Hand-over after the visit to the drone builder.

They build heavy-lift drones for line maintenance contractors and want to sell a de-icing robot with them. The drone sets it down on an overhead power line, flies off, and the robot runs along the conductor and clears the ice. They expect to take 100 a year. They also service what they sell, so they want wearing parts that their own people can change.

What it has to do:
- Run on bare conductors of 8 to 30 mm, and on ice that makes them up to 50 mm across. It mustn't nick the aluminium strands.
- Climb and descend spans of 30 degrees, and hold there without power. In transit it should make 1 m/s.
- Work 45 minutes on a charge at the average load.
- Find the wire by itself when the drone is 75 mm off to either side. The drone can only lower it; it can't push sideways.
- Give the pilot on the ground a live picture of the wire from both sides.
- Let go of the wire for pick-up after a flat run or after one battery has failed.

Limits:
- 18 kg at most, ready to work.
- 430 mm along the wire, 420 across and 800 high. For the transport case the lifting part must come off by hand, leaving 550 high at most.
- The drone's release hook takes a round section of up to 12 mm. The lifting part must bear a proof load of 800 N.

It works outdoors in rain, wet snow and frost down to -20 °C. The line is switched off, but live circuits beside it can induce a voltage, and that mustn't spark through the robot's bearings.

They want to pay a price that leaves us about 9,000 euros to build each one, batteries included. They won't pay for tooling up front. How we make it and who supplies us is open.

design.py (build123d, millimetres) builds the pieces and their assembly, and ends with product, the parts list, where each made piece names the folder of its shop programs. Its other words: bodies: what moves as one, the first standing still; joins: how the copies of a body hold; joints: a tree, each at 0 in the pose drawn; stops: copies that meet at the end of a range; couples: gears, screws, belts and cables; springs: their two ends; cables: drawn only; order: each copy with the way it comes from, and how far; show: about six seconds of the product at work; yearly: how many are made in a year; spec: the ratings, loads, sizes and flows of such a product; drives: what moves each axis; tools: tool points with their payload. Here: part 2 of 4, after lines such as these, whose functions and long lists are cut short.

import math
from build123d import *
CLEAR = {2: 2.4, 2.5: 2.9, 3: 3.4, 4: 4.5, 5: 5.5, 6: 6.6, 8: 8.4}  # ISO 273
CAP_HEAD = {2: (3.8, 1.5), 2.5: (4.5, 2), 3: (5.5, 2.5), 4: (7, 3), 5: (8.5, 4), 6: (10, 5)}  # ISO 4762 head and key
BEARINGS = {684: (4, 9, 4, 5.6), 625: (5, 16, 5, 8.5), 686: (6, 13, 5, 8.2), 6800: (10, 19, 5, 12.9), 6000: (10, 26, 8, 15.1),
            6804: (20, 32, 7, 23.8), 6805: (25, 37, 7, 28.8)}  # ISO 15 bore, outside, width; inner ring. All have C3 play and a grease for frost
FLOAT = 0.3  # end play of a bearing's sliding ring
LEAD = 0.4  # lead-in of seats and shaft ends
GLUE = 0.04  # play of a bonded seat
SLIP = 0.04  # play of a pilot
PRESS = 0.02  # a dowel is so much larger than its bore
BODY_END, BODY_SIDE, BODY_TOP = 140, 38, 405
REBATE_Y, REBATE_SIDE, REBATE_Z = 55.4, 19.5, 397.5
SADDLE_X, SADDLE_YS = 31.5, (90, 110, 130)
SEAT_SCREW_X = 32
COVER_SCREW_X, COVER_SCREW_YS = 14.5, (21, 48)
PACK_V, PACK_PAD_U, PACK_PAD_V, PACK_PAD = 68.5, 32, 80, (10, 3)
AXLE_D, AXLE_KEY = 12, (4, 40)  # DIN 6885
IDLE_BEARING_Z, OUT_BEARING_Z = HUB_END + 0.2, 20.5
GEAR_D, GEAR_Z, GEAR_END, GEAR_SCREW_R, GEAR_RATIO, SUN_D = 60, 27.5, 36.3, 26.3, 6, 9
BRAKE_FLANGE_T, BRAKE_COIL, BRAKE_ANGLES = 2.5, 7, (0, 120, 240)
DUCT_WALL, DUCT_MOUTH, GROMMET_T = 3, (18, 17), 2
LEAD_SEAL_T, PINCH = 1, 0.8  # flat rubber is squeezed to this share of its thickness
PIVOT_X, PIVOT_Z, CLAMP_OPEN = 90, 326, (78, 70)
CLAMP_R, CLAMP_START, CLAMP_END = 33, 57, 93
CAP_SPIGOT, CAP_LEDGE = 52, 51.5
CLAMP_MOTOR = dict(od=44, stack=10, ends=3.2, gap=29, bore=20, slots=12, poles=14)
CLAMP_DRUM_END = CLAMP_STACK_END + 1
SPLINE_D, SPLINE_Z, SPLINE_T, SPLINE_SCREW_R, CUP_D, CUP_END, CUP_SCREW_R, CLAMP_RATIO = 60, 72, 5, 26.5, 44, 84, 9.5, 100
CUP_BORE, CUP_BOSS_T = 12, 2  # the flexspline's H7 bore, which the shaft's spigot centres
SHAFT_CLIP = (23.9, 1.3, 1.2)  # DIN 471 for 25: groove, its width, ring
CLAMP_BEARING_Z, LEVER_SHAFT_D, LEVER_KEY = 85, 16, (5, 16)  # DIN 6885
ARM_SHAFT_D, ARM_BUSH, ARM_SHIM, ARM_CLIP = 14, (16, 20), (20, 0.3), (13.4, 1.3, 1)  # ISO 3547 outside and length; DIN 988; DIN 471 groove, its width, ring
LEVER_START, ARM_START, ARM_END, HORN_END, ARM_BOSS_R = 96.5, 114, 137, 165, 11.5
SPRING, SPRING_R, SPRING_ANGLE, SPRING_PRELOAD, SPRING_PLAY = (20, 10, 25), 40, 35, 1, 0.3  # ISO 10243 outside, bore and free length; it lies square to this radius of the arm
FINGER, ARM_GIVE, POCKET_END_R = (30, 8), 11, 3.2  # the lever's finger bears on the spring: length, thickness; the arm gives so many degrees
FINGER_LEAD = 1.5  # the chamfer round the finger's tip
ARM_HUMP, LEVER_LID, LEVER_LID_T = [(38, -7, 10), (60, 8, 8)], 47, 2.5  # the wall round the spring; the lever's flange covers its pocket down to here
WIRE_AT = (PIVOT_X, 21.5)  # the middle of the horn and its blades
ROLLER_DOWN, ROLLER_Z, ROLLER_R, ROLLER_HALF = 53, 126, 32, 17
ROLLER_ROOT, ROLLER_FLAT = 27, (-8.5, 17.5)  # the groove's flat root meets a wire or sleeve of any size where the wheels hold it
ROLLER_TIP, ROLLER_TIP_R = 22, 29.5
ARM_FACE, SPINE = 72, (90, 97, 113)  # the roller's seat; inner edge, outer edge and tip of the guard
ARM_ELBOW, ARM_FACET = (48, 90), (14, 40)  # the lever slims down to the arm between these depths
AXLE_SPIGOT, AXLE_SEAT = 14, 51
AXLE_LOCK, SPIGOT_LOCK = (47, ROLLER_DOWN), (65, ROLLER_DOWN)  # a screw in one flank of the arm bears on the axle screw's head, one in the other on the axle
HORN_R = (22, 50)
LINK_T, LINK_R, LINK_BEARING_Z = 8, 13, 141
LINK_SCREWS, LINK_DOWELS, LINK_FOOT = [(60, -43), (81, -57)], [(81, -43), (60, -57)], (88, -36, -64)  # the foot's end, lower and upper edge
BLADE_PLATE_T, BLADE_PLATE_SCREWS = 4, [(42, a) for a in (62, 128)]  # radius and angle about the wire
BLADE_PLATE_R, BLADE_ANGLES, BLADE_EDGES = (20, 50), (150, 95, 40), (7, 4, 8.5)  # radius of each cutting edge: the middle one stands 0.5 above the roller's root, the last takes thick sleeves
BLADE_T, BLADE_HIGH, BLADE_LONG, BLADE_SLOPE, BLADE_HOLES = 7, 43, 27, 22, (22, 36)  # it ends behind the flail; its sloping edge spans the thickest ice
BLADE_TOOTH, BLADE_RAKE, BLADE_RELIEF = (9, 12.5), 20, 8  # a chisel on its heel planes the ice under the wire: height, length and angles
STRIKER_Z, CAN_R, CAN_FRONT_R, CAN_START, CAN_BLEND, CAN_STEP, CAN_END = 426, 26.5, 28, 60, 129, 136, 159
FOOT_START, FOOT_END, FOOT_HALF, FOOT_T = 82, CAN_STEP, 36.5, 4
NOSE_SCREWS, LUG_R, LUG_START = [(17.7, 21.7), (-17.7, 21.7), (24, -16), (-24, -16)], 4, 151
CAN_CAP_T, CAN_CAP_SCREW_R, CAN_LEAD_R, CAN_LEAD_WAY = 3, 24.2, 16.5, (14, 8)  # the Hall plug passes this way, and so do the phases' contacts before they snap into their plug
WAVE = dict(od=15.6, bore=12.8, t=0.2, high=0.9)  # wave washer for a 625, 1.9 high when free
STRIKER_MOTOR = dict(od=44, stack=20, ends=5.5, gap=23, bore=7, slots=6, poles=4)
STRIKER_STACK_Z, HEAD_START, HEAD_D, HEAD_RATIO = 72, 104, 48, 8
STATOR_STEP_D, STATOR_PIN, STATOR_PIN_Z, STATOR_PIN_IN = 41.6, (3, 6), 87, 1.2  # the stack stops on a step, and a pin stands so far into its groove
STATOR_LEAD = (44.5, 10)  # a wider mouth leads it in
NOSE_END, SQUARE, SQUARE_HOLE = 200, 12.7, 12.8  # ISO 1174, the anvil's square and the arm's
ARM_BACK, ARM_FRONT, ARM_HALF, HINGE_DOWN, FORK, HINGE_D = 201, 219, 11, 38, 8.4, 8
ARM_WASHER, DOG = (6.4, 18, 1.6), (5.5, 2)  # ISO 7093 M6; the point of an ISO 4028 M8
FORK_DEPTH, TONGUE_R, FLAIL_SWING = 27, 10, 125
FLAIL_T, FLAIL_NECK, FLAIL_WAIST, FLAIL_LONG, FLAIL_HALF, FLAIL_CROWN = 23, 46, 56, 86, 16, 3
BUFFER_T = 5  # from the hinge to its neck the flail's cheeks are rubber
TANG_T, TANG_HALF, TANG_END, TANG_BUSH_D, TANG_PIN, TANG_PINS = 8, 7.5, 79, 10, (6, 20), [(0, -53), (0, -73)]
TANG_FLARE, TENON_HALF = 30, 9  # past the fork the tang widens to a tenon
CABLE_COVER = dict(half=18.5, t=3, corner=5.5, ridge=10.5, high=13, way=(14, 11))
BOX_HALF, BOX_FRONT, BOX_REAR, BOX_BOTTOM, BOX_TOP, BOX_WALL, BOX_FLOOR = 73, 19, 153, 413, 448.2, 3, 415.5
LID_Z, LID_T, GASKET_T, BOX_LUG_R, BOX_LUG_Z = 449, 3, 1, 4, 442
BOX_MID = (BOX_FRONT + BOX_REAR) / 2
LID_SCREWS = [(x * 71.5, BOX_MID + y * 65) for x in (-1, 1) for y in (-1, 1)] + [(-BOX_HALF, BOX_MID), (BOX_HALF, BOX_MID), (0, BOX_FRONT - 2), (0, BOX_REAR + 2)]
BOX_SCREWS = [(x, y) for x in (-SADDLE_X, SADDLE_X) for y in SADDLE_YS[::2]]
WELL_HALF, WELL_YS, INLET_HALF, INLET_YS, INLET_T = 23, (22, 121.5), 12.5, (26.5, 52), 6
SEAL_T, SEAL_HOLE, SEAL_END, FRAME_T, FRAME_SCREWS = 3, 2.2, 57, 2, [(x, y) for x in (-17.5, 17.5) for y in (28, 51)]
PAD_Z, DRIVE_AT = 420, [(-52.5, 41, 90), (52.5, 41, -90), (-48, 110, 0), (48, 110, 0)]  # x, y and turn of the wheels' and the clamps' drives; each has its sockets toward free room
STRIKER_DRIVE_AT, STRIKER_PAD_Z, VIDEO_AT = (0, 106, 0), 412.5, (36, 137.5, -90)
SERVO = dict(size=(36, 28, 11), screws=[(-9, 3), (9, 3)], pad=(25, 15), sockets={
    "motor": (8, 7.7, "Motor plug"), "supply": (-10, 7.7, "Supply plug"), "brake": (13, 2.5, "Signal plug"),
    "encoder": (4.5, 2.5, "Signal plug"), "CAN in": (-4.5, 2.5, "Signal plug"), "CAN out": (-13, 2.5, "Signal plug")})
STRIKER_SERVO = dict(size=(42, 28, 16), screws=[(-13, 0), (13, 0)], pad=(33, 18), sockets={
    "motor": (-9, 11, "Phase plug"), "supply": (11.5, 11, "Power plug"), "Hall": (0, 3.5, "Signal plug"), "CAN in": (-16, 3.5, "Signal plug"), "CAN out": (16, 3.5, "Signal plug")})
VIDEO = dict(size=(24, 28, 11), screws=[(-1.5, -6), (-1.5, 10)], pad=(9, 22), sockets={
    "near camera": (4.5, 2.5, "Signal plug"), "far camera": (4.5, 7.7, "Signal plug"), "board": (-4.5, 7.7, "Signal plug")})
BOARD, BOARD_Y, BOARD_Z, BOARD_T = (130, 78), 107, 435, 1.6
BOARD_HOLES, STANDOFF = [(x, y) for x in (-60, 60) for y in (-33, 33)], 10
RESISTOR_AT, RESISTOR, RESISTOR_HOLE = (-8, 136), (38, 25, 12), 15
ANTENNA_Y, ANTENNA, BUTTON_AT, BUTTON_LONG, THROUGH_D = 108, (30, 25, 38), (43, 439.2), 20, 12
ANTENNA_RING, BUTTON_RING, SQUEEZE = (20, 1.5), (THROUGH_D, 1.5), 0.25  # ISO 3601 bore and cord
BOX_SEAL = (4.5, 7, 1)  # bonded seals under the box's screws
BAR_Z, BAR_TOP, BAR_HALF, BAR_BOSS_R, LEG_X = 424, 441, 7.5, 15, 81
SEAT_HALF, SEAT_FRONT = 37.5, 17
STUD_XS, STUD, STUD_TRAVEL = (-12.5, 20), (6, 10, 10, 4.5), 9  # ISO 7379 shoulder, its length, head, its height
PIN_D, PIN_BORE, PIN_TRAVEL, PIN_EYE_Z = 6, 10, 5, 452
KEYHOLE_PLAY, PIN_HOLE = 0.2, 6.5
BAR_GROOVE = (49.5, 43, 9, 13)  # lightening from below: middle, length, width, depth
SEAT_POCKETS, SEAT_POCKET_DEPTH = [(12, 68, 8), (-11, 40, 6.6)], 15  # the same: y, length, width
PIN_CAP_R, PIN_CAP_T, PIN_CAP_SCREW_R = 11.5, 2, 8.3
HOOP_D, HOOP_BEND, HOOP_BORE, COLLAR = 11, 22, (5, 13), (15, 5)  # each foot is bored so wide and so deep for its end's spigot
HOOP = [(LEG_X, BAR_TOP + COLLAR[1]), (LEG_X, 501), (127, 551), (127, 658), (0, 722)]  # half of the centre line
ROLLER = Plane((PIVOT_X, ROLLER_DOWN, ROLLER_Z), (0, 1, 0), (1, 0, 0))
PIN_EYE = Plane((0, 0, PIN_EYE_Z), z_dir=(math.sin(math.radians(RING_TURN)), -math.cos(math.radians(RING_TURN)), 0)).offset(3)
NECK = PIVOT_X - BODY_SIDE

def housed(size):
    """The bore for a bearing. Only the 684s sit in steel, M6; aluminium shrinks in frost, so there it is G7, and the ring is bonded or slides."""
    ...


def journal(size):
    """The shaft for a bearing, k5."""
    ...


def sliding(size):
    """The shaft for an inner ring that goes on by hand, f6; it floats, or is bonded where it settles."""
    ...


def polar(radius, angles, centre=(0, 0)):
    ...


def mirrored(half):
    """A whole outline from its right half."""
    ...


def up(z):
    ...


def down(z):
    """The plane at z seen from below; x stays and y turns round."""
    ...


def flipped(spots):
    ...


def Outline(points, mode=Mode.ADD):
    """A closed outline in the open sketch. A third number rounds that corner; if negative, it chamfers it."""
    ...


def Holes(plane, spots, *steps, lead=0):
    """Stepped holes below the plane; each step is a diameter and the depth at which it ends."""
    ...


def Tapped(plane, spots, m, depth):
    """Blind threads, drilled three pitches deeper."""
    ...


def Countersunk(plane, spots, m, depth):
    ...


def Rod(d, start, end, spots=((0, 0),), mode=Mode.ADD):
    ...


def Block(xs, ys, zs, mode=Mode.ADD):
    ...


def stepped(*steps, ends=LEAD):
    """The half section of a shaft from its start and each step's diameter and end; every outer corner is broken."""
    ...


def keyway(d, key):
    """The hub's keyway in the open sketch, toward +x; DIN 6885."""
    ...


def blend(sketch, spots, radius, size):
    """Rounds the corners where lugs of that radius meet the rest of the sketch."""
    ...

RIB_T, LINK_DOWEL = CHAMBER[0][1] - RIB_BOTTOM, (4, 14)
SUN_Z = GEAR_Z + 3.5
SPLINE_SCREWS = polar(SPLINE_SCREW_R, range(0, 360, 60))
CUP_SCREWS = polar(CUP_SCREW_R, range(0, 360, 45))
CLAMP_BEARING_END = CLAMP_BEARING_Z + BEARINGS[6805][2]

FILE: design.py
def make_end_plate():
    start, seat = SPLINE_Z + SPLINE_T, housed(6805) / 2  # the lip behind the seat takes the blades' thrust
    with BuildPart() as plate:
        with BuildSketch(Plane.XZ):
            Outline([(CUP_D / 2 + 1, start, -0.3), ((SPLINE_D - SLIP) / 2, start, -LEAD), ((SPLINE_D - SLIP) / 2, CLAMP_END), (seat, CLAMP_END, -LEAD), (seat, CLAMP_BEARING_Z),
                     (seat - 1.5, CLAMP_BEARING_Z), (seat - 1.5, CUP_END), (CUP_D / 2 + 1, CUP_END)])
        revolve(axis=Axis.Z)
        Holes(up(CLAMP_END), SPLINE_SCREWS, (CLEAR[3], CLAMP_END - start))
    return plate.part


LEVER_END, ARM_CLIP_Z = ARM_START - ARM_SHIM[1], ARM_END + 0.1
LEVER_KEY_Z = (LEVER_START + LEVER_END) / 2


def make_clamp_shaft():
    with BuildPart() as shaft:
        with BuildSketch(Plane.XZ):
            Outline(stepped(CUP_END - CUP_BOSS_T, (CUP_BORE - 0.01, CUP_END), (28, CLAMP_BEARING_Z), (journal(6805), LEVER_START), (LEVER_SHAFT_D - 0.03, LEVER_END - 0.1),
                            (ARM_SHAFT_D - 0.04, BODY_END - 0.3), (12, LINK_BEARING_Z - FLOAT), (sliding(6800), LINK_BEARING_Z + BEARINGS[6800][2] + 1)))
        revolve(axis=Axis.Z)
        with BuildSketch(Plane.XZ):
            for (groove, wide, _), z in ((SHAFT_CLIP, CLAMP_BEARING_END), (ARM_CLIP, ARM_CLIP_Z + ARM_CLIP[2] - ARM_CLIP[1])):
                with Locations((groove / 2, z)):
                    Rectangle(1, wide, align=Align.MIN)
        revolve(axis=Axis.Z, mode=Mode.SUBTRACT)
        seat = CLAMP_BEARING_Z + BEARINGS[684][2] - CUP_END + CUP_BOSS_T
        Holes(down(CUP_END - CUP_BOSS_T), [(0, 0)], (housed(684), seat), (7, seat + 1.5), lead=LEAD)
        Tapped(down(CUP_END), CUP_SCREWS, 3, 7)
        with BuildSketch(Plane.YZ.offset(LEVER_SHAFT_D / 2)), Locations((0, LEVER_KEY_Z)):
            SlotOverall(LEVER_KEY[1], LEVER_KEY[0], rotation=90)
        extrude(amount=-3, mode=Mode.SUBTRACT)
    return shaft.part


def make_clamp_rotor_shaft():
    drum = CLAMP_DRUM_END
    with BuildPart() as shaft:
        with BuildSketch(Plane.XZ):
            Outline(stepped(CAP_LEDGE - BEARINGS[684][2], (sliding(684), CAP_LEDGE), (6 - 0.05, drum - CLAMP_MOTOR["stack"] - 2), (CLAMP_MOTOR["bore"] - GLUE, drum), (CLAMP_MOTOR["bore"] + 2, drum + 1.5),
                            (9, SPLINE_Z), (6 - GLUE, CLAMP_BEARING_Z - FLOAT), (sliding(684), CLAMP_BEARING_Z + BEARINGS[684][2])))
        revolve(axis=Axis.Z)
        Block((2.5, 4), (-3, 3), (CAP_LEDGE, drum - CLAMP_MOTOR["stack"] - 2), Mode.SUBTRACT)  # drives the brake's disc
        Block((2.5, 4), (-3, 3), (SPLINE_Z, CLAMP_BEARING_Z), Mode.SUBTRACT)  # drives the wave generator
    return shaft.part


HORN_START = ROLLER_Z + ROLLER_R + 1
FACET_ANGLE = math.degrees(math.atan2(ARM_START - LEVER_START, ARM_FACET[1] - ARM_FACET[0]))
HORN_SCREWS = [polar(r, [a], WIRE_AT)[0] for r, a in BLADE_PLATE_SCREWS]
SPRING_FITTED, SPRING_Z = SPRING[2] - SPRING_PRELOAD, ARM_START + (SPRING[0] + SPRING_PLAY) / 2
SPRING_FLOOR = ARM_START + SPRING[0] + SPRING_PLAY
ARM_POCKET = (62, 84, 30, 14)  # floor, middle, length, width


def Sector(radii, first, last):
    """A sector of a ring about the wire, in the open sketch."""
    with Locations(WIRE_AT):
        Circle(radii[1])
        Circle(radii[0], mode=Mode.SUBTRACT)
    Outline([WIRE_AT, *polar(3 * radii[1], (first, (first + last) / 2, last), WIRE_AT)], Mode.INTERSECT)


def ArmPlan(*top):
    """The outline of arm and lever in the open sketch; top lists the corners between the roller's seat and the boss."""
    Circle(ARM_BOSS_R)
    Outline([polar(ARM_BOSS_R, [148])[0], (*ARM_ELBOW, 8), (ARM_ELBOW[0] + 14, SPINE[1], 10), (SPINE[2], SPINE[1], 2), (SPINE[2], SPINE[0], 2),
             (ARM_FACE, SPINE[0], 5.2), (ARM_FACE, WIRE_AT[1]), *top])


def on_finger(x, y, turn=0):
    """A point of the lever's finger, x along its face and y behind it, with the spring squeezed by so many degrees."""
    return polar(math.hypot(x, y), [SPRING_ANGLE - turn + math.degrees(math.atan2(y, x))])[0]


def make_clamp_lever():
    """Keyed to the shaft. Its finger stands in the arm's pocket: it shuts the arm through the spring, and opens it by its back."""
    (long, thick), lid = FINGER, LEVER_END - LEVER_LID_T
    with BuildPart() as lever:
        with BuildSketch(up(LEVER_START)):
            ArmPlan((WIRE_AT[0] - HORN_R[1], WIRE_AT[1] - 4, 30), polar(ARM_BOSS_R, [-58])[0])
        extrude(amount=lid - LEVER_START)
        with BuildSketch(Plane.YZ):
            Outline([(ARM_FACET[0], LEVER_START), (ARM_FACET[1], ARM_START), (SPINE[1], ARM_START), (SPINE[1], LEVER_START)])
        extrude(amount=2 * PIVOT_X, both=True, mode=Mode.SUBTRACT)
        with BuildSketch(up(lid)):
            ArmPlan(*ARM_HUMP[::-1], polar(ARM_BOSS_R, [-84])[0])
            Rectangle(4 * PIVOT_X, 2 * LEVER_LID, mode=Mode.INTERSECT)
        extrude(amount=LEVER_LID_T)
        with Locations(Rot(0, 0, ARM_GIVE)):  # the roller passes here as the arm gives
            Block((ARM_FACE, PIVOT_X), (0, SPINE[1]), (LEVER_START, LEVER_END), Mode.SUBTRACT)
        with BuildSketch(up(LEVER_END)):
            Outline([(*on_finger(SPRING_R + x * long / 2, y * thick), POCKET_END_R) for x, y in ((-1, 0), (1, 0), (1, 1), (-1, 1))])
        extrude(amount=SPRING_FLOOR - 0.5 - LEVER_END)
        chamfer(lever.faces().sort_by(Axis.Z)[-1].edges(), FINGER_LEAD)
        Holes(down(LEVER_START), [(0, 0)], (LEVER_SHAFT_D, LEVER_END - LEVER_START), lead=LEAD)
        with BuildSketch(up(LEVER_START)):
            keyway(LEVER_SHAFT_D, LEVER_KEY[0])
        extrude(amount=LEVER_END - LEVER_START, mode=Mode.SUBTRACT)
    return lever.part


def make_clamp_arm():
    reach, half = FINGER[0] / 2 + 1.5, SPRING[0] / 2 + SPRING_PLAY
    with BuildPart() as arm:
        with BuildSketch(up(ARM_START)):
            ArmPlan(*ARM_HUMP[::-1], polar(ARM_BOSS_R, [-84])[0])
        extrude(amount=ARM_END - ARM_START)
        with BuildSketch(up(ARM_END)):  # the wall behind the roller
            Sector(HORN_R, 180, 90)
            Rectangle(2 * ARM_FACE, 4 * SPINE[1], mode=Mode.INTERSECT)
        extrude(amount=HORN_START - ARM_END)
        with BuildSketch(up(HORN_START)):  # the horn, a half collar round the wire that carries the blades
            Sector(HORN_R, 180, BLADE_ANGLES[2] - 5)
        extrude(amount=HORN_END - HORN_START)
        with BuildSketch(up(ARM_START)):  # the pocket for finger and spring, packed with grease for frost; its shoulders stop the finger before the spring is solid
            Outline([(*on_finger(SPRING_R + x * reach, y, turn), POCKET_END_R) for x, y, turn in ((-1, 0, ARM_GIVE), (1, 0, ARM_GIVE), (1, FINGER[1], 0), (-1, FINGER[1], 0))])
            Outline([on_finger(SPRING_R + x * half, y) for x, y in ((-1, 0), (-1, -SPRING_FITTED), (1, -SPRING_FITTED), (1, 0))])
            with Locations(*[on_finger(SPRING_R + x * half, POCKET_END_R - SPRING_FITTED) for x in (-1, 1)]):  # so that the spring's seat is flat to its edges
                Circle(POCKET_END_R)
        extrude(amount=SPRING_FLOOR - ARM_START, mode=Mode.SUBTRACT)
        Holes(up(ARM_END), [(0, 0)], (ARM_BUSH[0] - PRESS, ARM_END - ARM_START), lead=LEAD)
        Holes(ROLLER.offset(ARM_FACE - PIVOT_X), [(0, 0)], (12, AXLE_SPIGOT + 1), (CLEAR[6], ARM_FACE - AXLE_SEAT), (14, ARM_FACE), lead=LEAD)
        with BuildSketch(Plane.YZ.offset(ARM_POCKET[0])), Locations((ARM_POCKET[1], ROLLER_Z)):  # a pocket in the elbow
            RectangleRounded(*ARM_POCKET[2:], 5.2)
        extrude(amount=-ARM_FACE, mode=Mode.SUBTRACT)
        Tapped(up(HORN_END), HORN_SCREWS, 4, 8)
        Holes(up(ARM_END), [AXLE_LOCK], (3, ARM_END - ROLLER_Z))
        Holes(down(ARM_START), flipped([SPIGOT_LOCK]), (3, ROLLER_Z - ARM_START))
    return arm.part


def make_link():
    seat, (end, low, high) = BEARINGS[6800], LINK_FOOT
    with BuildPart() as link:
        with BuildSketch(up(BODY_END)):
            Outline([(-LINK_R, -LINK_R, LINK_R), (NECK - 11, -LINK_R - 3, 6), (NECK, high, 5), (end, high, 5), (end, low, 3), (NECK + 5, low, 6), (NECK + 2, LINK_R - 3, 8), (-LINK_R, LINK_R, LINK_R - 1)])
        extrude(amount=LINK_T)
        Holes(down(BODY_END), [(0, 0)], (housed(6800), LINK_BEARING_Z + seat[2] - BODY_END), (16, LINK_T), lead=LEAD)
        Holes(up(BODY_END + LINK_T), LINK_SCREWS, (7.6, 3), (CLEAR[4], LINK_T))
        Holes(down(BODY_END), flipped(LINK_DOWELS), (LINK_DOWEL[0] + PRESS, LINK_T), lead=0.3)
    return link.part


def make_roller():  # acetal keeps current out of its bearings; they are pressed in tightly enough for summer, and its shoulder stands between them
    bore, seat, (near, far) = (BEARINGS[6000][1] - 3 * PRESS) / 2, ROLLER_HALF - BEARINGS[6000][2], ROLLER_FLAT
    with BuildPart() as roller:
        with BuildSketch(Plane.XZ):
            Outline([(11, -seat), (bore, -seat), (bore, -ROLLER_HALF, -LEAD), (ROLLER_R, -ROLLER_HALF, -0.5), (ROLLER_R, near - ROLLER_R + ROLLER_ROOT), (ROLLER_ROOT, near, 3),
                     (ROLLER_ROOT, far, 3), (ROLLER_TIP_R, far + ROLLER_TIP_R - ROLLER_ROOT), (ROLLER_TIP_R, ROLLER_TIP, -0.5), (bore, ROLLER_TIP, -LEAD), (bore, seat), (11, seat)])
        revolve(axis=Axis.Z)
    return roller.part


def make_roller_axle():
    face = ARM_FACE - PIVOT_X
    with BuildPart() as axle:
        with BuildSketch(Plane.XZ):
            Outline(stepped(face - AXLE_SPIGOT, (12 - 0.03, face), (15, -ROLLER_HALF), (sliding(6000), ROLLER_HALF + 3)))
        revolve(axis=Axis.Z)
        with BuildSketch(Plane.XZ):
            Outline([(4.8, ROLLER_HALF - 0.2), (6, ROLLER_HALF - 0.2), (6, ROLLER_HALF + 1.1), (4.8, ROLLER_HALF + 1.1)])
        revolve(axis=Axis.Z, mode=Mode.SUBTRACT)
        Tapped(down(face - AXLE_SPIGOT), [(0, 0)], 6, 11)
    return axle.part


BLADE_SCREWS = [polar(edge + x, [a], WIRE_AT)[0] for a, edge in zip(BLADE_ANGLES, BLADE_EDGES) for x in BLADE_HOLES]


def make_blade_plate():
    with BuildPart() as plate:
        with BuildSketch(up(HORN_END)) as sector:
            Sector(BLADE_PLATE_R, BLADE_ANGLES[0] + 15, BLADE_ANGLES[2] - 15)
            fillet(sector.vertices(), 2)
        extrude(amount=BLADE_PLATE_T)
        Holes(up(HORN_END + BLADE_PLATE_T), HORN_SCREWS, (CLEAR[4], BLADE_PLATE_T))
        Countersunk(down(HORN_END), flipped(BLADE_SCREWS), 3, BLADE_PLATE_T)
    return plate.part


def make_blade():
    """x runs out from its cutting edge and y forward. The edge goes ahead of the roller like a plane's iron ahead of its sole, so the arm works down to the bare wire."""
    high, long = BLADE_TOOTH
    relief, rake = (math.tan(math.radians(a)) for a in (BLADE_RELIEF, BLADE_RAKE))
    with BuildPart() as blade:
        with BuildSketch(up(-BLADE_T / 2)):
            Outline([(long * relief, 0), (BLADE_HIGH, 0), (BLADE_HIGH, BLADE_LONG, 2), (BLADE_SLOPE, BLADE_LONG, 2), (high, long - high * rake, 3.2), (0, long)])
        extrude(amount=BLADE_T)
        chamfer([e for e in blade.edges() if abs(abs(e.center().Z) - BLADE_T / 2) < 1e-6 and min(e.center().X, e.center().Y) > 1], 1.8)  # the edges that split the ice
        Tapped(Plane.XZ, [(x, 0) for x in BLADE_HOLES], 3, 9)
    return blade.part


# ---------------------------------------------------------------- striker
CAN_CAP_SCREWS = polar(CAN_CAP_SCREW_R, range(45, 360, 90))
SOLE = BODY_TOP - STRIKER_Z
KEEL = Plane((0, -CAN_FRONT_R, STATOR_PIN_Z), z_dir=(0, -1, 0))
FOOT_SCREWS = [(way * SADDLE_X, y) for way in (1, -1) for y in SADDLE_YS]


def make_striker_can():
    with BuildPart() as can:
        with Locations((0, 0, (CAN_BLEND + CAN_STEP) / 2)):  # the blend, over the can's round upper half
            Cone(CAN_R, CAN_FRONT_R, CAN_STEP - CAN_BLEND, rotation=(0, 0, -90))
        split(bisect_by=Plane.XZ, keep=Keep.BOTTOM)
        Rod(2 * CAN_R, CAN_START, CAN_STEP)
        Rod(2 * CAN_FRONT_R, CAN_STEP, CAN_END)
        for spots, start in ((NOSE_SCREWS[:2], LUG_START), (NOSE_SCREWS[2:], FOOT_END)):
            with BuildSketch(up(start)) as lugs:
                Circle(CAN_FRONT_R)
                with Locations(*spots):
                    Circle(LUG_R)
                blend(lugs, spots, LUG_R, 3.2)
            extrude(amount=CAN_END - start)
        Block((-CAN_R, CAN_R), (SOLE, 0), (FOOT_START, FOOT_END))
        Block((0.2 - REBATE_SIDE, REBATE_SIDE - 0.2), (-CAN_FRONT_R, SOLE), (FOOT_START, FOOT_END))  # keel
        with BuildSketch(Plane.XZ.offset(-SOLE)):
            Outline(mirrored([(FOOT_HALF, FOOT_START, 5), (FOOT_HALF, FOOT_END, 5)]))
        extrude(amount=-FOOT_T)
        Holes(up(CAN_END), [(0, 0)], (HEAD_D, CAN_END - HEAD_START), lead=LEAD)
        Holes(up(HEAD_START), [(0, 0)], STATOR_LEAD, (STRIKER_MOTOR["od"] + GLUE, HEAD_START - STRIKER_STACK_Z))
        Holes(down(CAN_START), [(0, 0)], (STATOR_STEP_D, STRIKER_STACK_Z - CAN_START), lead=LEAD)
        Holes(KEEL, [(0, 0)], (STATOR_PIN[0] - PRESS, CAN_FRONT_R - STATOR_STEP_D / 2), lead=0.3)
        Holes(Plane((0, SOLE + FOOT_T, 0), (1, 0, 0), (0, 1, 0)), flipped(FOOT_SCREWS), (CLEAR[4], FOOT_T))
        Tapped(up(CAN_END), NOSE_SCREWS[2:], 3, 8)
        Holes(up(CAN_END), NOSE_SCREWS[:2], (3, CAN_END - LUG_START))
        Tapped(down(CAN_START), CAN_CAP_SCREWS, 2, 6)
    return can.part


def make_can_cap():
    seat, back, floor, spigot = BEARINGS[625], CAN_START - CAN_CAP_T, CAN_START - WAVE["high"], (STATOR_STEP_D - SLIP) / 2
    with BuildPart() as cap:
        with BuildSketch(Plane.XZ):
            Outline([(0, back), (CAN_R, back, -0.6), (CAN_R, CAN_START), (spigot, CAN_START), (spigot, CAN_START + seat[2], -LEAD),
                     (housed(625) / 2, CAN_START + seat[2], -LEAD), (housed(625) / 2, floor), (6, floor), (6, floor - 0.5), (0, floor - 0.5)])
        revolve(axis=Axis.Z)
        Holes(up(CAN_START), CAN_CAP_SCREWS, (CLEAR[2], CAN_CAP_T))
        with BuildSketch(up(back)), Locations((0, -CAN_LEAD_R)):
            SlotOverall(*CAN_LEAD_WAY)
        extrude(amount=CAN_CAP_T + seat[2], mode=Mode.SUBTRACT)
        Block((-CAN_LEAD_WAY[0] / 2, CAN_LEAD_WAY[0] / 2), (-CAN_R, -CAN_LEAD_R), (CAN_START, CAN_START + seat[2]), Mode.SUBTRACT)  # the way opens the spigot's rim
    return cap.part


STRIKER_LEADS = [(2.5, 0, 2.3), (3.2, 4.3, 0), (3.2, -4.3, 0), (3.2, 0, -2)]  # Hall cable and three phases: diameter and place in the cap's way


def make_can_grommet():  # the cable cover and the cheeks squeeze it against the cap
    with BuildPart() as grommet:
        with BuildSketch():
            Outline(mirrored([(CABLE_COVER["ridge"], SOLE - 4), (CABLE_COVER["ridge"], SOLE + CABLE_COVER["high"], -2.5)]))
        extrude(amount=GROMMET_T)
        for d, x, y in STRIKER_LEADS:  # a knife's slit lets each lead in
            Holes(up(GROMMET_T), [(x, y - CAN_LEAD_R)], (d, GROMMET_T))
    return grommet.part


CABLE_COVER_SCREWS = [(way * COVER_SCREW_X, -y) for way in (1, -1) for y in COVER_SCREW_YS]


def make_cable_cover():
    c, rear, front = CABLE_COVER, -SEAT_FRONT - 0.2, -REBATE_Y
    with BuildPart() as cover:
        with BuildSketch(up(BODY_TOP)):
            Outline(mirrored([(c["half"], rear, 1), (c["half"], front + c["corner"], 3), (c["half"] - c["corner"], front)]))
        extrude(amount=c["t"])
        with BuildSketch(Plane.XZ.offset(-rear)):
            Outline(mirrored([(c["ridge"], BODY_TOP), (c["ridge"], BODY_TOP + c["high"], -2.5)]))
        extrude(amount=rear - front)
        with BuildSketch(up(BODY_TOP)):
            Outline(mirrored([(c["way"][0] / 2, rear - 3, 3.5), (c["way"][0] / 2, front - 1)]))
        extrude(amount=c["way"][1], mode=Mode.SUBTRACT)
        Holes(up(BODY_TOP + c["t"]), CABLE_COVER_SCREWS, (CLEAR[3], c["t"]))
    return cover.part


ARM_MID, WASHER_Z = (ARM_BACK + ARM_FRONT) / 2, ARM_FRONT - ARM_WASHER[2]
ARM_SIDE = Plane((-ARM_HALF, 0, ARM_MID), z_dir=(-1, 0, 0))


def make_striker_arm():
    with BuildPart() as arm:
        with BuildSketch(up(ARM_BACK)):
            Outline(mirrored([(ARM_HALF, ARM_HALF + 1, 4), (ARM_HALF, -HINGE_DOWN - ARM_HALF, 8)]))
        extrude(amount=ARM_FRONT - ARM_BACK)
        chamfer(arm.faces().sort_by(Axis.Z)[-1].edges(), 1)
        Block((-SQUARE_HOLE / 2, SQUARE_HOLE / 2), (-SQUARE_HOLE / 2, SQUARE_HOLE / 2), (ARM_BACK, ARM_FRONT), Mode.SUBTRACT)  # ISO 1174 12.5 drive
        with BuildSketch(Plane.YZ):
            Outline([(-2 * HINGE_DOWN, ARM_MID - FORK / 2), (FORK_DEPTH - HINGE_DOWN, ARM_MID - FORK / 2, 3.2), (FORK_DEPTH - HINGE_DOWN, ARM_MID + FORK / 2, 3.2), (-2 * HINGE_DOWN, ARM_MID + FORK / 2)])
        extrude(amount=ARM_HALF, both=True, mode=Mode.SUBTRACT)
        Holes(up(ARM_FRONT), [(0, -HINGE_DOWN)], (HINGE_D, ARM_FRONT - ARM_BACK), lead=LEAD)
        Holes(up(ARM_FRONT), [(0, 0)], (ARM_WASHER[1] + 0.4, ARM_WASHER[2]))
        Holes(ARM_SIDE, [(0, 0)], (8, ARM_HALF - SQUARE / 2))
    return arm.part


def flail_plan(start, end):
    """Between these distances from its hinge; it hangs toward -y. Each flank of its nose lies flat on the arm at the end of the swing, and the crown lets it glance off the wire."""
    tip, corner, fold = FLAIL_HALF - 2, FLAIL_CROWN - FLAIL_LONG, math.radians(180 - FLAIL_SWING)
    apex = ARM_HALF / math.sin(fold)
    with BuildSketch() as plan:
        Outline(mirrored([(0, -apex, 1), (ARM_HALF, -apex - ARM_HALF / math.tan(fold), 2), (FLAIL_HALF - 1, -FLAIL_WAIST, 8), (FLAIL_HALF + 2, -65, 1), (tip, -70, 5.2), (tip, corner)]))
        with BuildLine():
            ThreePointArc((tip, corner), (0, -FLAIL_LONG), (-tip, corner))
            Line((-tip, corner), (tip, corner))
        make_face()
        fillet([v for v in plan.vertices() if abs(v.Y - corner) < 1e-4], 4)
        with Locations((0, -(start + end) / 2)):
            Rectangle(4 * FLAIL_HALF, end - start, mode=Mode.INTERSECT)
    return plan.sketch


def make_flail():
    """The head: acetal, which spares the conductor, slotted for the tang."""
    plan, slot = flail_plan(FLAIL_NECK, FLAIL_LONG + 1), TANG_T / 2 + 0.05
    with BuildPart() as flail:
        extrude(plan, FLAIL_T / 2, dir=(0, 0, 1), both=True)
        with BuildSketch(Plane.YZ):
            Outline([(0, -slot), (-TANG_END - 3.2, -slot, 3.2), (-TANG_END - 3.2, slot, 3.2), (0, slot)])
        extrude(amount=2 * FLAIL_HALF, both=True, mode=Mode.SUBTRACT)
        Holes(down(-FLAIL_T / 2), flipped(TANG_PINS), (TANG_PIN[0] - PRESS, TANG_PIN[1] + 0.5), lead=0.3)
    return flail.part


def make_flail_buffer():
    """Natural rubber of 90 Shore A, which stays springy in frost. When a blow folds the flail back, the pair meets the fork's prongs and takes 3 J; 16 degrees on, the tang meets the fork's root."""
    plan = flail_plan(0, FLAIL_NECK)
    with BuildPart() as buffer:
        extrude(plan, BUFFER_T, dir=(0, 0, 1))
    return buffer.part

def make_flail_tang():  # it takes the blows and the push along the wire
    with BuildPart() as tang:
        with BuildSketch():
            Outline(mirrored([(TONGUE_R, TONGUE_R, TONGUE_R), (TONGUE_R, -3, 10), (TANG_HALF, -14, 20), (TANG_HALF, -TANG_FLARE, 100), (TENON_HALF, -FLAIL_NECK, 20), (TENON_HALF, -TANG_END, 2)]))
        extrude(amount=TANG_T / 2, both=True)
        Holes(up(TANG_T / 2), [(0, 0)], (TANG_BUSH_D - PRESS, TANG_T), lead=LEAD)
        Holes(down(-TANG_T / 2), flipped(TANG_PINS), (TANG_PIN[0] - PRESS, TANG_T), lead=0.3)
    return tang.part


def make_hinge_pin():
    with BuildPart() as pin:
        with BuildSketch(Plane.XZ):
            Outline(stepped(ARM_BACK - 3, (HINGE_D - 0.04, ARM_FRONT), (13, ARM_FRONT + 2.5)))
        revolve(axis=Axis.Z)
        with BuildSketch(Plane.XZ):  # DIN 6799 groove
            Outline([(3, ARM_BACK - 0.9), (5, ARM_BACK - 0.9), (5, ARM_BACK - 0.1), (3, ARM_BACK - 0.1)])
        revolve(axis=Axis.Z, mode=Mode.SUBTRACT)
    return pin.part


# ---------------------------------------------------------------- control box
def box_rim(inset=None):
    """The outline of lid, gasket and rim; with an inset, the room inside."""
    with BuildSketch() as rim:
        with Locations((0, BOX_MID)):
            RectangleRounded(2 * (BOX_HALF - (inset or 0)), BOX_REAR - BOX_FRONT - 2 * (inset or 0), 7.5 if inset else 3)
        if inset is None:
            with Locations(*LID_SCREWS):
                Circle(BOX_LUG_R)
            blend(rim, LID_SCREWS, BOX_LUG_R, 3.2)
    return rim.sketch


def stand(x, y, turn, z=PAD_Z):
    return Pos(x, y, z) * Rot(0, 0, turn)


UNITS = [*[(SERVO, stand(*spot)) for spot in DRIVE_AT], (STRIKER_SERVO, stand(*STRIKER_DRIVE_AT, STRIKER_PAD_Z)), (VIDEO, stand(*VIDEO_AT))]
RESISTOR_SCREWS = polar(RESISTOR_HOLE, (0, 180), RESISTOR_AT)
FRAME_Z = BODY_TOP + INLET_T + PINCH * SEAL_T
STANDOFFS = [(x, BOARD_Y + y) for x, y in BOARD_HOLES]


def make_control_box():
    with BuildPart() as box:
        with BuildSketch(up(BOX_BOTTOM)), Locations((0, BOX_MID)):
            RectangleRounded(2 * BOX_HALF, BOX_REAR - BOX_FRONT, 3)
        extrude(amount=BOX_LUG_Z - BOX_BOTTOM)
        extrude(up(BOX_LUG_Z) * box_rim(), BOX_TOP - BOX_LUG_Z)
        with BuildSketch(up(BODY_TOP)):  # plinth
            Outline(mirrored([(BODY_SIDE - 1, BOX_FRONT), (BODY_SIDE - 1, BODY_END, 3)]))
        extrude(amount=BOX_BOTTOM - BODY_TOP)
        Block((0.2 - REBATE_SIDE, REBATE_SIDE - 0.2), (BODY_END - 12, BODY_END), (REBATE_Z + 0.2, BODY_TOP))  # keel
        extrude(up(BOX_FLOOR) * box_rim(BOX_WALL), BOX_TOP - BOX_FLOOR, mode=Mode.SUBTRACT)
        Rod(7, BOX_FLOOR, BOARD_Z - STANDOFF, STANDOFFS)
        for half, ys, floor in ((WELL_HALF, WELL_YS, BODY_TOP + INLET_T), (INLET_HALF, INLET_YS, BODY_TOP)):  # the cables come up here
            with BuildSketch(up(floor)):
                Outline(mirrored([(half, y, 5.5) for y in ys]))
            extrude(amount=BOX_FLOOR - floor, mode=Mode.SUBTRACT)
        for kind, place in UNITS:  # the drives and the video link shed their heat through these pads
            with BuildSketch(Plane(place)), Locations(tuple(sum(pair) / 2 for pair in zip(*kind["screws"]))):
                RectangleRounded(*kind["pad"], 2.5)
            extrude(amount=(BOX_FLOOR if place.position.Z > BOX_FLOOR else BODY_TOP + INLET_T) - place.position.Z)
            Tapped(Plane(place), kind["screws"], 2.5, 4)
        Holes(up(BOX_FLOOR), BOX_SCREWS, (BOX_SEAL[1] + 0.5, BOX_SEAL[2]), (CLEAR[4], BOX_FLOOR - BODY_TOP))
        Tapped(up(BOX_TOP), LID_SCREWS, 3, 6.5)
        Tapped(up(BOX_FLOOR), RESISTOR_SCREWS, 4, 7)
        Holes(up(BODY_TOP + INLET_T), FRAME_SCREWS, (3, INLET_T))
        Tapped(up(BOARD_Z - STANDOFF), STANDOFFS, 3, 5.5)
        Holes(Plane.YZ.offset(BOX_HALF), [BUTTON_AT], (THROUGH_D + 0.2, BOX_WALL))  # stop button
    return box.part


def make_lid():
    with BuildPart() as lid:
        extrude(up(LID_Z) * box_rim(), LID_T)
        Holes(up(LID_Z + LID_T), LID_SCREWS, (CLEAR[3], LID_T))
        Holes(up(LID_Z + LID_T), [(0, ANTENNA_Y)], (THROUGH_D + 0.2, LID_T))
    return lid.part


def make_gasket():
    with BuildPart() as gasket:
        extrude(box_rim(), GASKET_T)
        extrude(box_rim(BOX_WALL + 0.5), GASKET_T, mode=Mode.SUBTRACT)
        Holes(up(GASKET_T), LID_SCREWS, (CLEAR[3], GASKET_T))
    return gasket.part


def SealPlan():
    """The outline of the cable seal and its frame, in the open sketch."""
    Outline(mirrored([(WELL_HALF - 0.5, y, 5.5) for y in (WELL_YS[0] + 0.3, SEAL_END)]))
    with Locations(*FRAME_SCREWS):
        Circle(CLEAR[3] / 2, mode=Mode.SUBTRACT)


def make_seal_frame():
    with BuildPart() as frame:
        with BuildSketch():
            SealPlan()
            Outline(mirrored([(INLET_HALF, y, 3) for y in INLET_YS]), Mode.SUBTRACT)
        extrude(amount=FRAME_T)
    return frame.part


def make_controller_board():
    with BuildPart() as board:
        with BuildSketch():
            Rectangle(*BOARD)
        extrude(amount=BOARD_T)
        Holes(up(BOARD_T), BOARD_HOLES, (3.2, BOARD_T))
    return board.part


# ---------------------------------------------------------------- hoop
PIN_CAP_SCREWS = polar(PIN_CAP_SCREW_R, (75, 195, 315))
SEAT_SCREWS = [(way * SEAT_SCREW_X, 0) for way in (1, -1)]


def make_hoop_seat():
    shoulder, long, head, _ = STUD
    with BuildPart() as seat:
        with BuildSketch(up(BODY_TOP)):
            Outline(mirrored([(SEAT_HALF, BOX_FRONT - 0.2, 2), (SEAT_HALF, -9, 3), (22, -SEAT_FRONT, 20)]))
        extrude(amount=BAR_Z - BODY_TOP)
        for x in STUD_XS:  # keyholes for the crossbar's studs
            with BuildSketch(up(BODY_TOP)), Locations((x - STUD_TRAVEL / 2, 0)):
                SlotCenterToCenter(STUD_TRAVEL, head + 3 * KEYHOLE_PLAY)
            extrude(amount=BAR_Z - long + KEYHOLE_PLAY - BODY_TOP, mode=Mode.SUBTRACT)
            with BuildSketch(up(BAR_Z)):
                with Locations((x - STUD_TRAVEL / 2, 0)):
                    SlotCenterToCenter(STUD_TRAVEL, shoulder + KEYHOLE_PLAY)
                with Locations((x - STUD_TRAVEL, 0)):
                    Circle(head / 2 + 1.5 * KEYHOLE_PLAY)
            extrude(amount=-long, mode=Mode.SUBTRACT)
        with BuildSketch(up(BODY_TOP)):
            for y, *size in SEAT_POCKETS:
                with Locations((0, y)):
                    RectangleRounded(*size, 3.2)
        extrude(amount=SEAT_POCKET_DEPTH, mode=Mode.SUBTRACT)
        Holes(up(BAR_Z), [(0, 0)], (PIN_HOLE, 6), lead=LEAD)
        Holes(up(BAR_Z), SEAT_SCREWS, (9, 6), (CLEAR[5], BAR_Z - BODY_TOP))
    return seat.part


PIN_FLOOR = BAR_Z + 3


def make_crossbar():
    with BuildPart() as bar:
        with BuildSketch(up(BAR_Z)) as plan:
            RectangleRounded(2 * (LEG_X + 8), 2 * BAR_HALF, 4)
            Circle(BAR_BOSS_R)
            blend(plan, [(0, 0)], BAR_BOSS_R, 8)
        extrude(amount=BAR_TOP - BAR_Z)
        with BuildSketch(up(BAR_Z)), Locations((-BAR_GROOVE[0], 0), (BAR_GROOVE[0], 0)):
            RectangleRounded(*BAR_GROOVE[1:3], 3.2)
        extrude(amount=BAR_GROOVE[3], mode=Mode.SUBTRACT)
        Holes(up(BAR_TOP), [(-LEG_X, 0), (LEG_X, 0)], (CLEAR[8], BAR_TOP - BAR_Z))
        Holes(up(BAR_TOP), [(0, 0)], (PIN_BORE, BAR_TOP - PIN_FLOOR), (PIN_D, BAR_TOP - BAR_Z), lead=LEAD)
        Tapped(up(BAR_TOP), PIN_CAP_SCREWS, 2, 5)
        Tapped(down(BAR_Z), [(x, 0) for x in STUD_XS], 5, 10.5)
    return bar.part


def make_lock_pin():
    with BuildPart() as pin:
        with BuildSketch(Plane.XZ):
            Outline(stepped(BAR_Z - 4, (PIN_D - 0.05, PIN_FLOOR), (PIN_BORE - 0.3, PIN_FLOOR + 1.5), (PIN_D + 0.5, BAR_TOP - PIN_TRAVEL), (5 - 0.05, PIN_EYE_Z + 3.5), ends=0.6))
        revolve(axis=Axis.Z)
        Holes(PIN_EYE, [(0, 0)], (2.6, 6))
    return pin.part


PIN_SPRING = dict(wire=0.7, outer=8.6, active_coils=4, free_length=17, fitted_length=BAR_TOP - PIN_FLOOR - 1.5)


def make_pin_spring():
    with BuildPart() as spring:
        Rod(PIN_SPRING["outer"], 0, PIN_SPRING["fitted_length"])
        Rod(PIN_SPRING["outer"] - 2 * PIN_SPRING["wire"], 0, PIN_SPRING["fitted_length"], mode=Mode.SUBTRACT)
    return spring.part


def make_pin_cap():
    with BuildPart() as cap:
        with BuildSketch(Plane.XZ):
            Outline([(2.5, BAR_TOP, -0.3), (PIN_CAP_R, BAR_TOP), (PIN_CAP_R, BAR_TOP + PIN_CAP_T, -LEAD), (4.5, BAR_TOP + PIN_CAP_T), (4.5, PIN_EYE_Z - 3.5, -LEAD), (2.5, PIN_EYE_Z - 3.5)])
        revolve(axis=Axis.Z)
        Holes(up(BAR_TOP + PIN_CAP_T), PIN_CAP_SCREWS, (CLEAR[2], PIN_CAP_T))
    return cap.part


def make_hoop():
    with BuildPart() as hoop:
        with BuildLine(Plane.XZ):
            FilletPolyline(*mirrored(HOOP), radius=HOOP_BEND)
        with BuildSketch(Plane((LEG_X, 0, HOOP[0][1]))):
            Circle(HOOP_D / 2)
        sweep()
        Holes(down(HOOP[0][1]), [(-LEG_X, 0), (LEG_X, 0)], HOOP_BORE)
    return hoop.part


HOOP_STUD_END = BAR_Z - 11


def make_hoop_end():  # M8
    with BuildPart() as end:
        with BuildSketch(Plane.XZ):
            Outline(stepped(HOOP_STUD_END, (8, BAR_TOP), (COLLAR[0], HOOP[0][1]), (HOOP_BORE[0] - 0.1, HOOP[0][1] + 12), ends=0.8))
        revolve(axis=Axis.Z)
    return end.part


# ---------------------------------------------------------------- bought: standard parts
def socket(key, top, depth):
    with BuildSketch(up(top)) as hexagon:
        RegularPolygon(key / 2, 6, major_radius=False)
    extrude(hexagon.sketch, -depth, mode=Mode.SUBTRACT)


def shank(m, length):
    return [(0, -length), (m / 2, -length, -0.12 * m)]


def make_cap_screw(m, length):  # ISO 4762
    head, key = CAP_HEAD[m]
    with BuildPart() as screw:
        with BuildSketch(Plane.XZ):
            Outline([*shank(m, length), (m / 2, 0), (head / 2, 0), (head / 2, m, -0.1 * m), (0, m)])
        revolve(axis=Axis.Z)
        socket(key, m, 0.55 * m)
    return screw.part


def make_sunk_screw(m, length):  # ISO 10642
    with BuildPart() as screw:
        with BuildSketch(Plane.XZ):
            Outline([*shank(m, length), (m / 2, -0.62 * m), (1.12 * m, 0), (0, 0)])
        revolve(axis=Axis.Z)
        socket({3: 2, 4: 2.5, 5: 3}[m], 0, 0.44 * m)
    return screw.part


def make_button_screw(m, length):  # ISO 7380
    with BuildPart() as screw:
        with BuildSketch(Plane.XZ):
            Outline([*shank(m, length), (m / 2, 0), (0.875 * m, 0), (0.875 * m, 0.55 * m, 0.45 * m), (0, 0.55 * m)])
        revolve(axis=Axis.Z)
        socket(4, 0.55 * m, 0.35 * m)
    return screw.part


def make_dog_screw(m, length):  # ISO 4028, standing on its point
    with BuildPart() as screw:
        with BuildSketch(Plane.XZ):
            Outline([(0, 0), (DOG[0] / 2, 0, -0.3), (DOG[0] / 2, DOG[1]), (m / 2, DOG[1], -0.6), (m / 2, length, -0.6), (0, length)])
        revolve(axis=Axis.Z)
        socket(m / 2, length, 3)
    return screw.part


def make_wave_washer():
    rise = (WAVE["high"] - WAVE["t"]) / 2
    rims = [Edge.make_spline([(*polar(d / 2, [a])[0], rise + rise * math.cos(math.radians(3 * a))) for a in range(0, 360, 10)], periodic=True) for d in (WAVE["bore"], WAVE["od"])]
    with BuildPart() as washer:
        extrude(Face.make_surface_from_curves(*rims), amount=WAVE["t"], dir=(0, 0, 1))
    return washer.part


def make_stud():  # ISO 7379, 6 x 10, M5
    shoulder, long, head, high = STUD
    with BuildPart() as stud:
        with BuildSketch(Plane.XZ):
            Outline([*shank(5, 9.5), (2.5, 0), (shoulder / 2, 0), (shoulder / 2, long), (head / 2, long), (head / 2, long + high, -0.4), (0, long + high)])
        revolve(axis=Axis.Z)
        socket(3, long + high, 2.4)
    return stud.part


def make_nut(m, flats, high):
    with BuildPart() as nut:
        with BuildSketch():
            RegularPolygon(flats / 2, 6, major_radius=False)
        extrude(amount=high)
        with BuildSketch(Plane.XZ):
            Outline([(m / 2, 0), (0.58 * flats, 0, -0.07 * flats), (0.58 * flats, high, -0.07 * flats), (m / 2, high)])
        revolve(axis=Axis.Z, mode=Mode.INTERSECT)
    return nut.part


def make_lock_nut():  # ISO 7040, M8
    with BuildPart() as nut:
        add(make_nut(8, 13, 6.8))
        with BuildSketch(Plane.XZ):
            Outline([(4, 6.8), (6.1, 6.8), (6.1, 9.2, 0.9), (4, 9.2)])
        revolve(axis=Axis.Z)
    return nut.part


def make_pad():
    with BuildPart() as pad:
        Cone(PACK_PAD[0] / 2 - 0.8, PACK_PAD[0] / 2, PACK_PAD[1], align=(Align.CENTER, Align.CENTER, Align.MAX))
    return pad.part


def make_sleeve(bore, outside, start, end):
    with BuildPart() as sleeve:
        Rod(outside, start, end)
        Rod(bore, start, end, mode=Mode.SUBTRACT)
    return sleeve.part


def make_dowel(d, length):  # ISO 2338
    with BuildPart() as dowel:
        with BuildSketch(Plane.XZ):
            Outline(stepped(0, (d, length)))
        revolve(axis=Axis.Z)
    return dowel.part


def make_key(wide, length):  # DIN 6885 A, lying along z with its underside at x = 0
    with BuildPart() as key:
        with BuildSketch(Plane.YZ):
            SlotOverall(length, wide, rotation=90)
        extrude(amount=wide)
    return key.part


def make_inner_ring(size):
    bore, _, width, ring = BEARINGS[size]
    with BuildPart() as inner:
        with BuildSketch(Plane.XZ):
            Outline([(bore / 2, 0, -0.2), (ring / 2, 0), (ring / 2, width), (bore / 2, width, -0.2)])
        revolve(axis=Axis.Z)
    return inner.part


def make_outer_ring(size):
    _, outside, width, ring = BEARINGS[size]
    shield = outside / 2 - (outside - ring) / 5
    with BuildPart() as outer:
        with BuildSketch(Plane.XZ):
            Outline([(ring / 2 + 0.05, 0.3), (shield, 0.3), (shield, 0), (outside / 2, 0, -0.2), (outside / 2, width, -0.2), (shield, width), (shield, width - 0.3), (ring / 2 + 0.05, width - 0.3)])
        revolve(axis=Axis.Z)
    return outer.part


def make_clip(groove, outside, thick, gap):  # DIN 471 and DIN 6799
    with BuildPart() as clip:
        Rod(outside, 0, thick)
        Rod(groove, 0, thick, mode=Mode.SUBTRACT)
        Block((-gap / 2, gap / 2), (-outside, 0), (0, thick), Mode.SUBTRACT)
    return clip.part


def make_standoff():  # M3 x 10, with a stud of 5
    with BuildPart() as standoff:
        with BuildSketch():
            RegularPolygon(2.75, 6, major_radius=False)
        extrude(amount=STANDOFF)
        Rod(3, -5, 0)
        Rod(3, STANDOFF - 6, STANDOFF, mode=Mode.SUBTRACT)
    return standoff.part


def make_ring(bore, wire):
    with BuildPart() as ring:
        Torus((bore + wire) / 2, wire / 2)
    return ring.part


def Gland(bore, cord):
    """An O-ring's groove in the face at z = 0."""
    add(make_sleeve(bore, bore + 2.6 * cord, 0, (1 - SQUEEZE) * cord), mode=Mode.SUBTRACT)


# ---------------------------------------------------------------- bought: motors, gearing and brakes
def make_stator(m, groove=0):
    with BuildPart() as stack:
        Rod(m["od"], 0, m["stack"])
        if groove:
            Block((-groove / 2, groove / 2), (-m["od"], STATOR_PIN_IN + 0.3 - m["od"] / 2), (0, m["stack"]), Mode.SUBTRACT)
        Rod(m["gap"], 0, m["stack"], mode=Mode.SUBTRACT)
        with Locations((0, 0, m["stack"] / 2)), PolarLocations(m["gap"] / 2, m["slots"]):
            Box(2.4, 1.2, m["stack"], mode=Mode.SUBTRACT)  # slot mouths
    return stack.part


def make_windings(m):
    outer, inner, stack, ends = m["od"] / 2 - 1.8, m["gap"] / 2 + 1.3, m["stack"], m["ends"]
    with BuildPart() as windings:
        with BuildSketch(Plane.XZ):
            Outline([(inner, 0), (inner, -ends, -1), (outer, -ends, -1), (outer, 0)])
            Outline([(inner, stack), (inner, stack + ends, -1), (outer, stack + ends, -1), (outer, stack)])
        revolve(axis=Axis.Z)
        with Locations((0, 0, -ends), (0, 0, stack + ends)), PolarLocations((outer + inner) / 2, m["slots"]):
            Box(outer - inner + 2, 0.9, 1.5 * ends, mode=Mode.SUBTRACT)  # between the coils
    return windings.part


def make_rotor(m):
    with BuildPart() as rotor:
        Rod(m["gap"] - 1.2, -1, m["stack"] + 1)
        Rod(m["bore"], -1, m["stack"] + 1, mode=Mode.SUBTRACT)
        with Locations((0, 0, m["stack"] / 2)), PolarLocations(m["gap"] / 2, m["poles"]):
            Box(5, 0.5, m["stack"] + 2, mode=Mode.SUBTRACT)  # between the magnets
    return rotor.part


def make_brake(b, notch, encoder=False):
    """Its flange lies below z = 0 and its coil above; the coil's bore takes a 684 bearing."""
    with BuildPart() as brake:
        Rod(b["flange"] - SLIP, -BRAKE_FLANGE_T, 0)
        Rod(b["body"], -BRAKE_FLANGE_T - 1, BRAKE_COIL)
        Rod(b["body"] - 5, -BRAKE_FLANGE_T - 1, 0, mode=Mode.SUBTRACT)
        Rod(housed(684), 0, BEARINGS[684][2], mode=Mode.SUBTRACT)
        Rod(7.6, 0, BRAKE_COIL, mode=Mode.SUBTRACT)
        Block((notch * (b["body"] / 2 + 1), notch * b["flange"]), (-6, 6), (-BRAKE_FLANGE_T, 0), Mode.SUBTRACT)  # the motor's leads pass here
        Countersunk(down(-BRAKE_FLANGE_T), polar(b["holes"], BRAKE_ANGLES), 3, BRAKE_FLANGE_T)
        if encoder:
            Holes(up(BRAKE_COIL), ENCODER_SCREWS, (2, 4))
    return brake.part


def make_brake_disc(b):
    with BuildPart() as disc:
        Rod(b["body"] - 6, -2.4, -0.6)
        Rod(11, -BRAKE_FLANGE_T - 2, -0.6)
        Rod(6, -5, 0, mode=Mode.SUBTRACT)
        Block((2.55, 3.2), (-2, 2), (-BRAKE_FLANGE_T - 2, -0.6))
        Holes(down(-BRAKE_FLANGE_T - 2), [(0, 0)], (5, 1), lead=1)  # lead-in; the brake is powered while it goes on, so that the disc finds the flat
    return disc.part


ENCODER_SCREWS = [(0, 8.5), (0, -8.5)]


def make_encoder():
    with BuildPart() as encoder:
        Rod(24, 0, 1)
        Block((-2, 2), (-2.2, 2.2), (-1, 0))  # the chip
        Block((-11, -7), (-4, 4), (1, 3.4))  # keyed socket
        Holes(up(1), ENCODER_SCREWS, (CLEAR[2], 1))
    return encoder.part


PLANETS = polar((SUN_D + SUN_D * (GEAR_RATIO - 2) / 2) / 2, (0, 120, 240))
CARRIER_FACE = SUN_Z - 0.2
GEAR_SCREWS = polar(GEAR_SCREW_R, range(45, 360, 90))


def make_gear_ring():
    with BuildPart() as ring:
        Rod(GEAR_D - SLIP, GEAR_Z, GEAR_END)
        Rod(SUN_D * (GEAR_RATIO - 1) + 0.2, GEAR_Z + 0.5, GEAR_END, mode=Mode.SUBTRACT)
        Rod(29, GEAR_Z, GEAR_END, mode=Mode.SUBTRACT)
        Holes(up(GEAR_END), GEAR_SCREWS, (5, 3.8), (CLEAR[2.5], GEAR_END - GEAR_Z))
    return ring.part


def make_gear_carrier():
    with BuildPart() as carrier:
        Rod(journal(6804), IDLE_BEARING_Z, GEAR_Z)
        Rod(23, GEAR_Z, GEAR_Z + 1)
        Rod(38, GEAR_Z + 1, CARRIER_FACE)
        Rod(5, CARRIER_FACE, GEAR_END - 0.3, PLANETS)
        with BuildSketch():
            Circle(AXLE_D / 2)
            keyway(AXLE_D, AXLE_KEY[0])
        extrude(amount=GEAR_Z, mode=Mode.SUBTRACT)
        Countersunk(up(CARRIER_FACE), [(0, 0)], 4, 4)
    return carrier.part


def make_sun():
    with BuildPart() as sun:
        Rod(SUN_D - 0.2, SUN_Z, GEAR_END)
        Rod(5, SUN_Z, GEAR_END, mode=Mode.SUBTRACT)
        Block((2.02, 2.8), (-1.6, 1.6), (SUN_Z, GEAR_END))
    return sun.part


def make_circular_spline():
    with BuildPart() as spline:
        Rod(SPLINE_D - SLIP, SPLINE_Z, SPLINE_Z + SPLINE_T)
        Rod(CUP_D + 0.3, SPLINE_Z, SPLINE_Z + SPLINE_T, mode=Mode.SUBTRACT)
        Holes(up(SPLINE_Z + SPLINE_T), SPLINE_SCREWS, (CLEAR[3], SPLINE_T))
    return spline.part


def make_flexspline():
    with BuildPart() as cup:
        with BuildSketch(Plane.XZ):
            Outline([(CUP_D / 2, SPLINE_Z + 0.2), (CUP_D / 2, CUP_END - 0.5, 1), (13.5, CUP_END - 0.5), (13.5, CUP_END), (CUP_BORE / 2, CUP_END, -0.3), (CUP_BORE / 2, CUP_END - CUP_BOSS_T),
                     (13.5, CUP_END - CUP_BOSS_T), (13.5, CUP_END - 1.1), (CUP_D / 2 - 0.7, CUP_END - 1.1), (CUP_D / 2 - 0.7, SPLINE_Z + 0.2)])
        revolve(axis=Axis.Z)
        Holes(up(CUP_END), CUP_SCREWS, (CLEAR[3], CUP_BOSS_T))
    return cup.part


def make_wave_generator():
    with BuildPart() as wave:
        Rod(CUP_D - 1.6, SPLINE_Z + 0.5, SPLINE_Z + 5.5)
        Rod(13, SPLINE_Z, SPLINE_Z + 6)
        Rod(6, SPLINE_Z, SPLINE_Z + 6, mode=Mode.SUBTRACT)
        Block((2.52, 3.2), (-2, 2), (SPLINE_Z, SPLINE_Z + 6))
        Rod(5, SPLINE_Z, SPLINE_Z + 6, polar(11, range(45, 360, 90)), Mode.SUBTRACT)
    return wave.part


HEAD_GEAR_Z, HEAD_GEAR_END, HAMMER_Z, HAMMER_END, ANVIL_END = 112, 122, 144, 167, 174
HEAD_SUN_D, DOG_X = 5.6, SQUARE / 2 - DOG[1] + 0.1
HEAD_PLANETS = polar(HEAD_SUN_D * HEAD_RATIO / 4, (0, 120, 240))
CAM_BALLS = [(way * 7, 0, 160) for way in (1, -1)]


def make_striker_rotor_shaft():
    with BuildPart() as shaft:
        with BuildSketch(Plane.XZ):
            Outline(stepped(CAN_START, (journal(625), CAN_START + BEARINGS[625][2]), (STRIKER_MOTOR["bore"], HEAD_START + 1), (journal(686), HEAD_GEAR_Z), (3.512, HEAD_GEAR_END - 1)))
        revolve(axis=Axis.Z)
    return shaft.part


def make_gear_cover():
    with BuildPart() as cover:
        with BuildSketch(Plane.XZ):
            Outline([(housed(686) / 2, HEAD_START), ((HEAD_D - SLIP) / 2, HEAD_START, -LEAD), ((HEAD_D - SLIP) / 2, HEAD_GEAR_Z), (19, HEAD_GEAR_Z), (19, HEAD_GEAR_Z - 1),
                     (5.4, HEAD_GEAR_Z - 1), (5.4, HEAD_START + 6), (housed(686) / 2, HEAD_START + 6)])
        revolve(axis=Axis.Z)
    return cover.part


def make_cam_shaft():
    with BuildPart() as cam:
        Rod(36, HEAD_GEAR_Z - 0.9, HEAD_GEAR_Z + 0.8)
        Rod(5, HEAD_GEAR_Z, HEAD_GEAR_END, HEAD_PLANETS)
        Rod(36, HEAD_GEAR_END - 0.8, HEAD_GEAR_END + 3)
        Rod(14, HEAD_GEAR_END + 3, HAMMER_END)
        Rod(7, HAMMER_END, ANVIL_END + 4)
        Rod(8, HEAD_GEAR_Z - 1, HEAD_GEAR_END - 0.5, mode=Mode.SUBTRACT)
        with BuildSketch(Plane.YZ.offset(-7), Plane.YZ.offset(4.4)), Locations((0, CAM_BALLS[0][2])):
            SlotOverall(12, 5.1, rotation=20)  # the cam grooves
        extrude(amount=2.6, mode=Mode.SUBTRACT)
    return cam.part


def make_hammer_spring():
    wire, start, long = 3.6, HEAD_GEAR_END + 3, HAMMER_Z + 8 - HEAD_GEAR_END - 3
    with BuildPart() as spring:
        with BuildLine() as coil:
            Helix((long - wire) / 3.5, long - wire, 13, (0, 0, start + wire / 2))
        with BuildSketch(Plane(coil.line @ 0, z_dir=coil.line % 0)):
            Circle(wire / 2)
        sweep(is_frenet=True)
    return spring.part


def make_impact_hammer():
    with BuildPart() as hammer:
        with BuildSketch(Plane.XZ):
            Outline([(7.05, HAMMER_Z + 8), (15.5, HAMMER_Z + 8), (15.5, HAMMER_Z), (20.5, HAMMER_Z, -1), (20.5, HAMMER_END, -1.5), (7.05, HAMMER_END)])
        revolve(axis=Axis.Z)
        for way in (1, -1):
            Block((-5, 5), (way * 11, way * 18), (HAMMER_END, ANVIL_END - 0.5))  # lugs
        Block((-9.6, 9.6), (-2.55, 2.55), (CAM_BALLS[0][2] - 2.55, HAMMER_END), Mode.SUBTRACT)  # the balls' pockets
    return hammer.part


def make_ball():
    with BuildPart() as ball:
        Sphere(2.5)
    return ball.part


def make_anvil():
    with BuildPart() as anvil:
        Rod(20, HAMMER_END + 0.1, ANVIL_END)
        with BuildSketch(up(HAMMER_END + 0.1)):
            SlotOverall(37, 9, rotation=35)  # the wings that the lugs strike
        extrude(amount=ANVIL_END - HAMMER_END - 0.1)
        Rod(18, ANVIL_END, ARM_BACK)
        Block((0.02 - SQUARE / 2, SQUARE / 2 - 0.02), (0.02 - SQUARE / 2, SQUARE / 2 - 0.02), (ARM_BACK, WASHER_Z - 0.5))
        Holes(down(HAMMER_END), [(0, 0)], (7.1, ANVIL_END + 4.5 - HAMMER_END))
        Holes(up(ARM_FRONT), [(0, 0)], (6, 14))
        Holes(ARM_SIDE, [(0, 0)], (DOG[0] + 0.2, ARM_HALF - DOG_X))  # ISO 1174 retaining hole
    return anvil.part
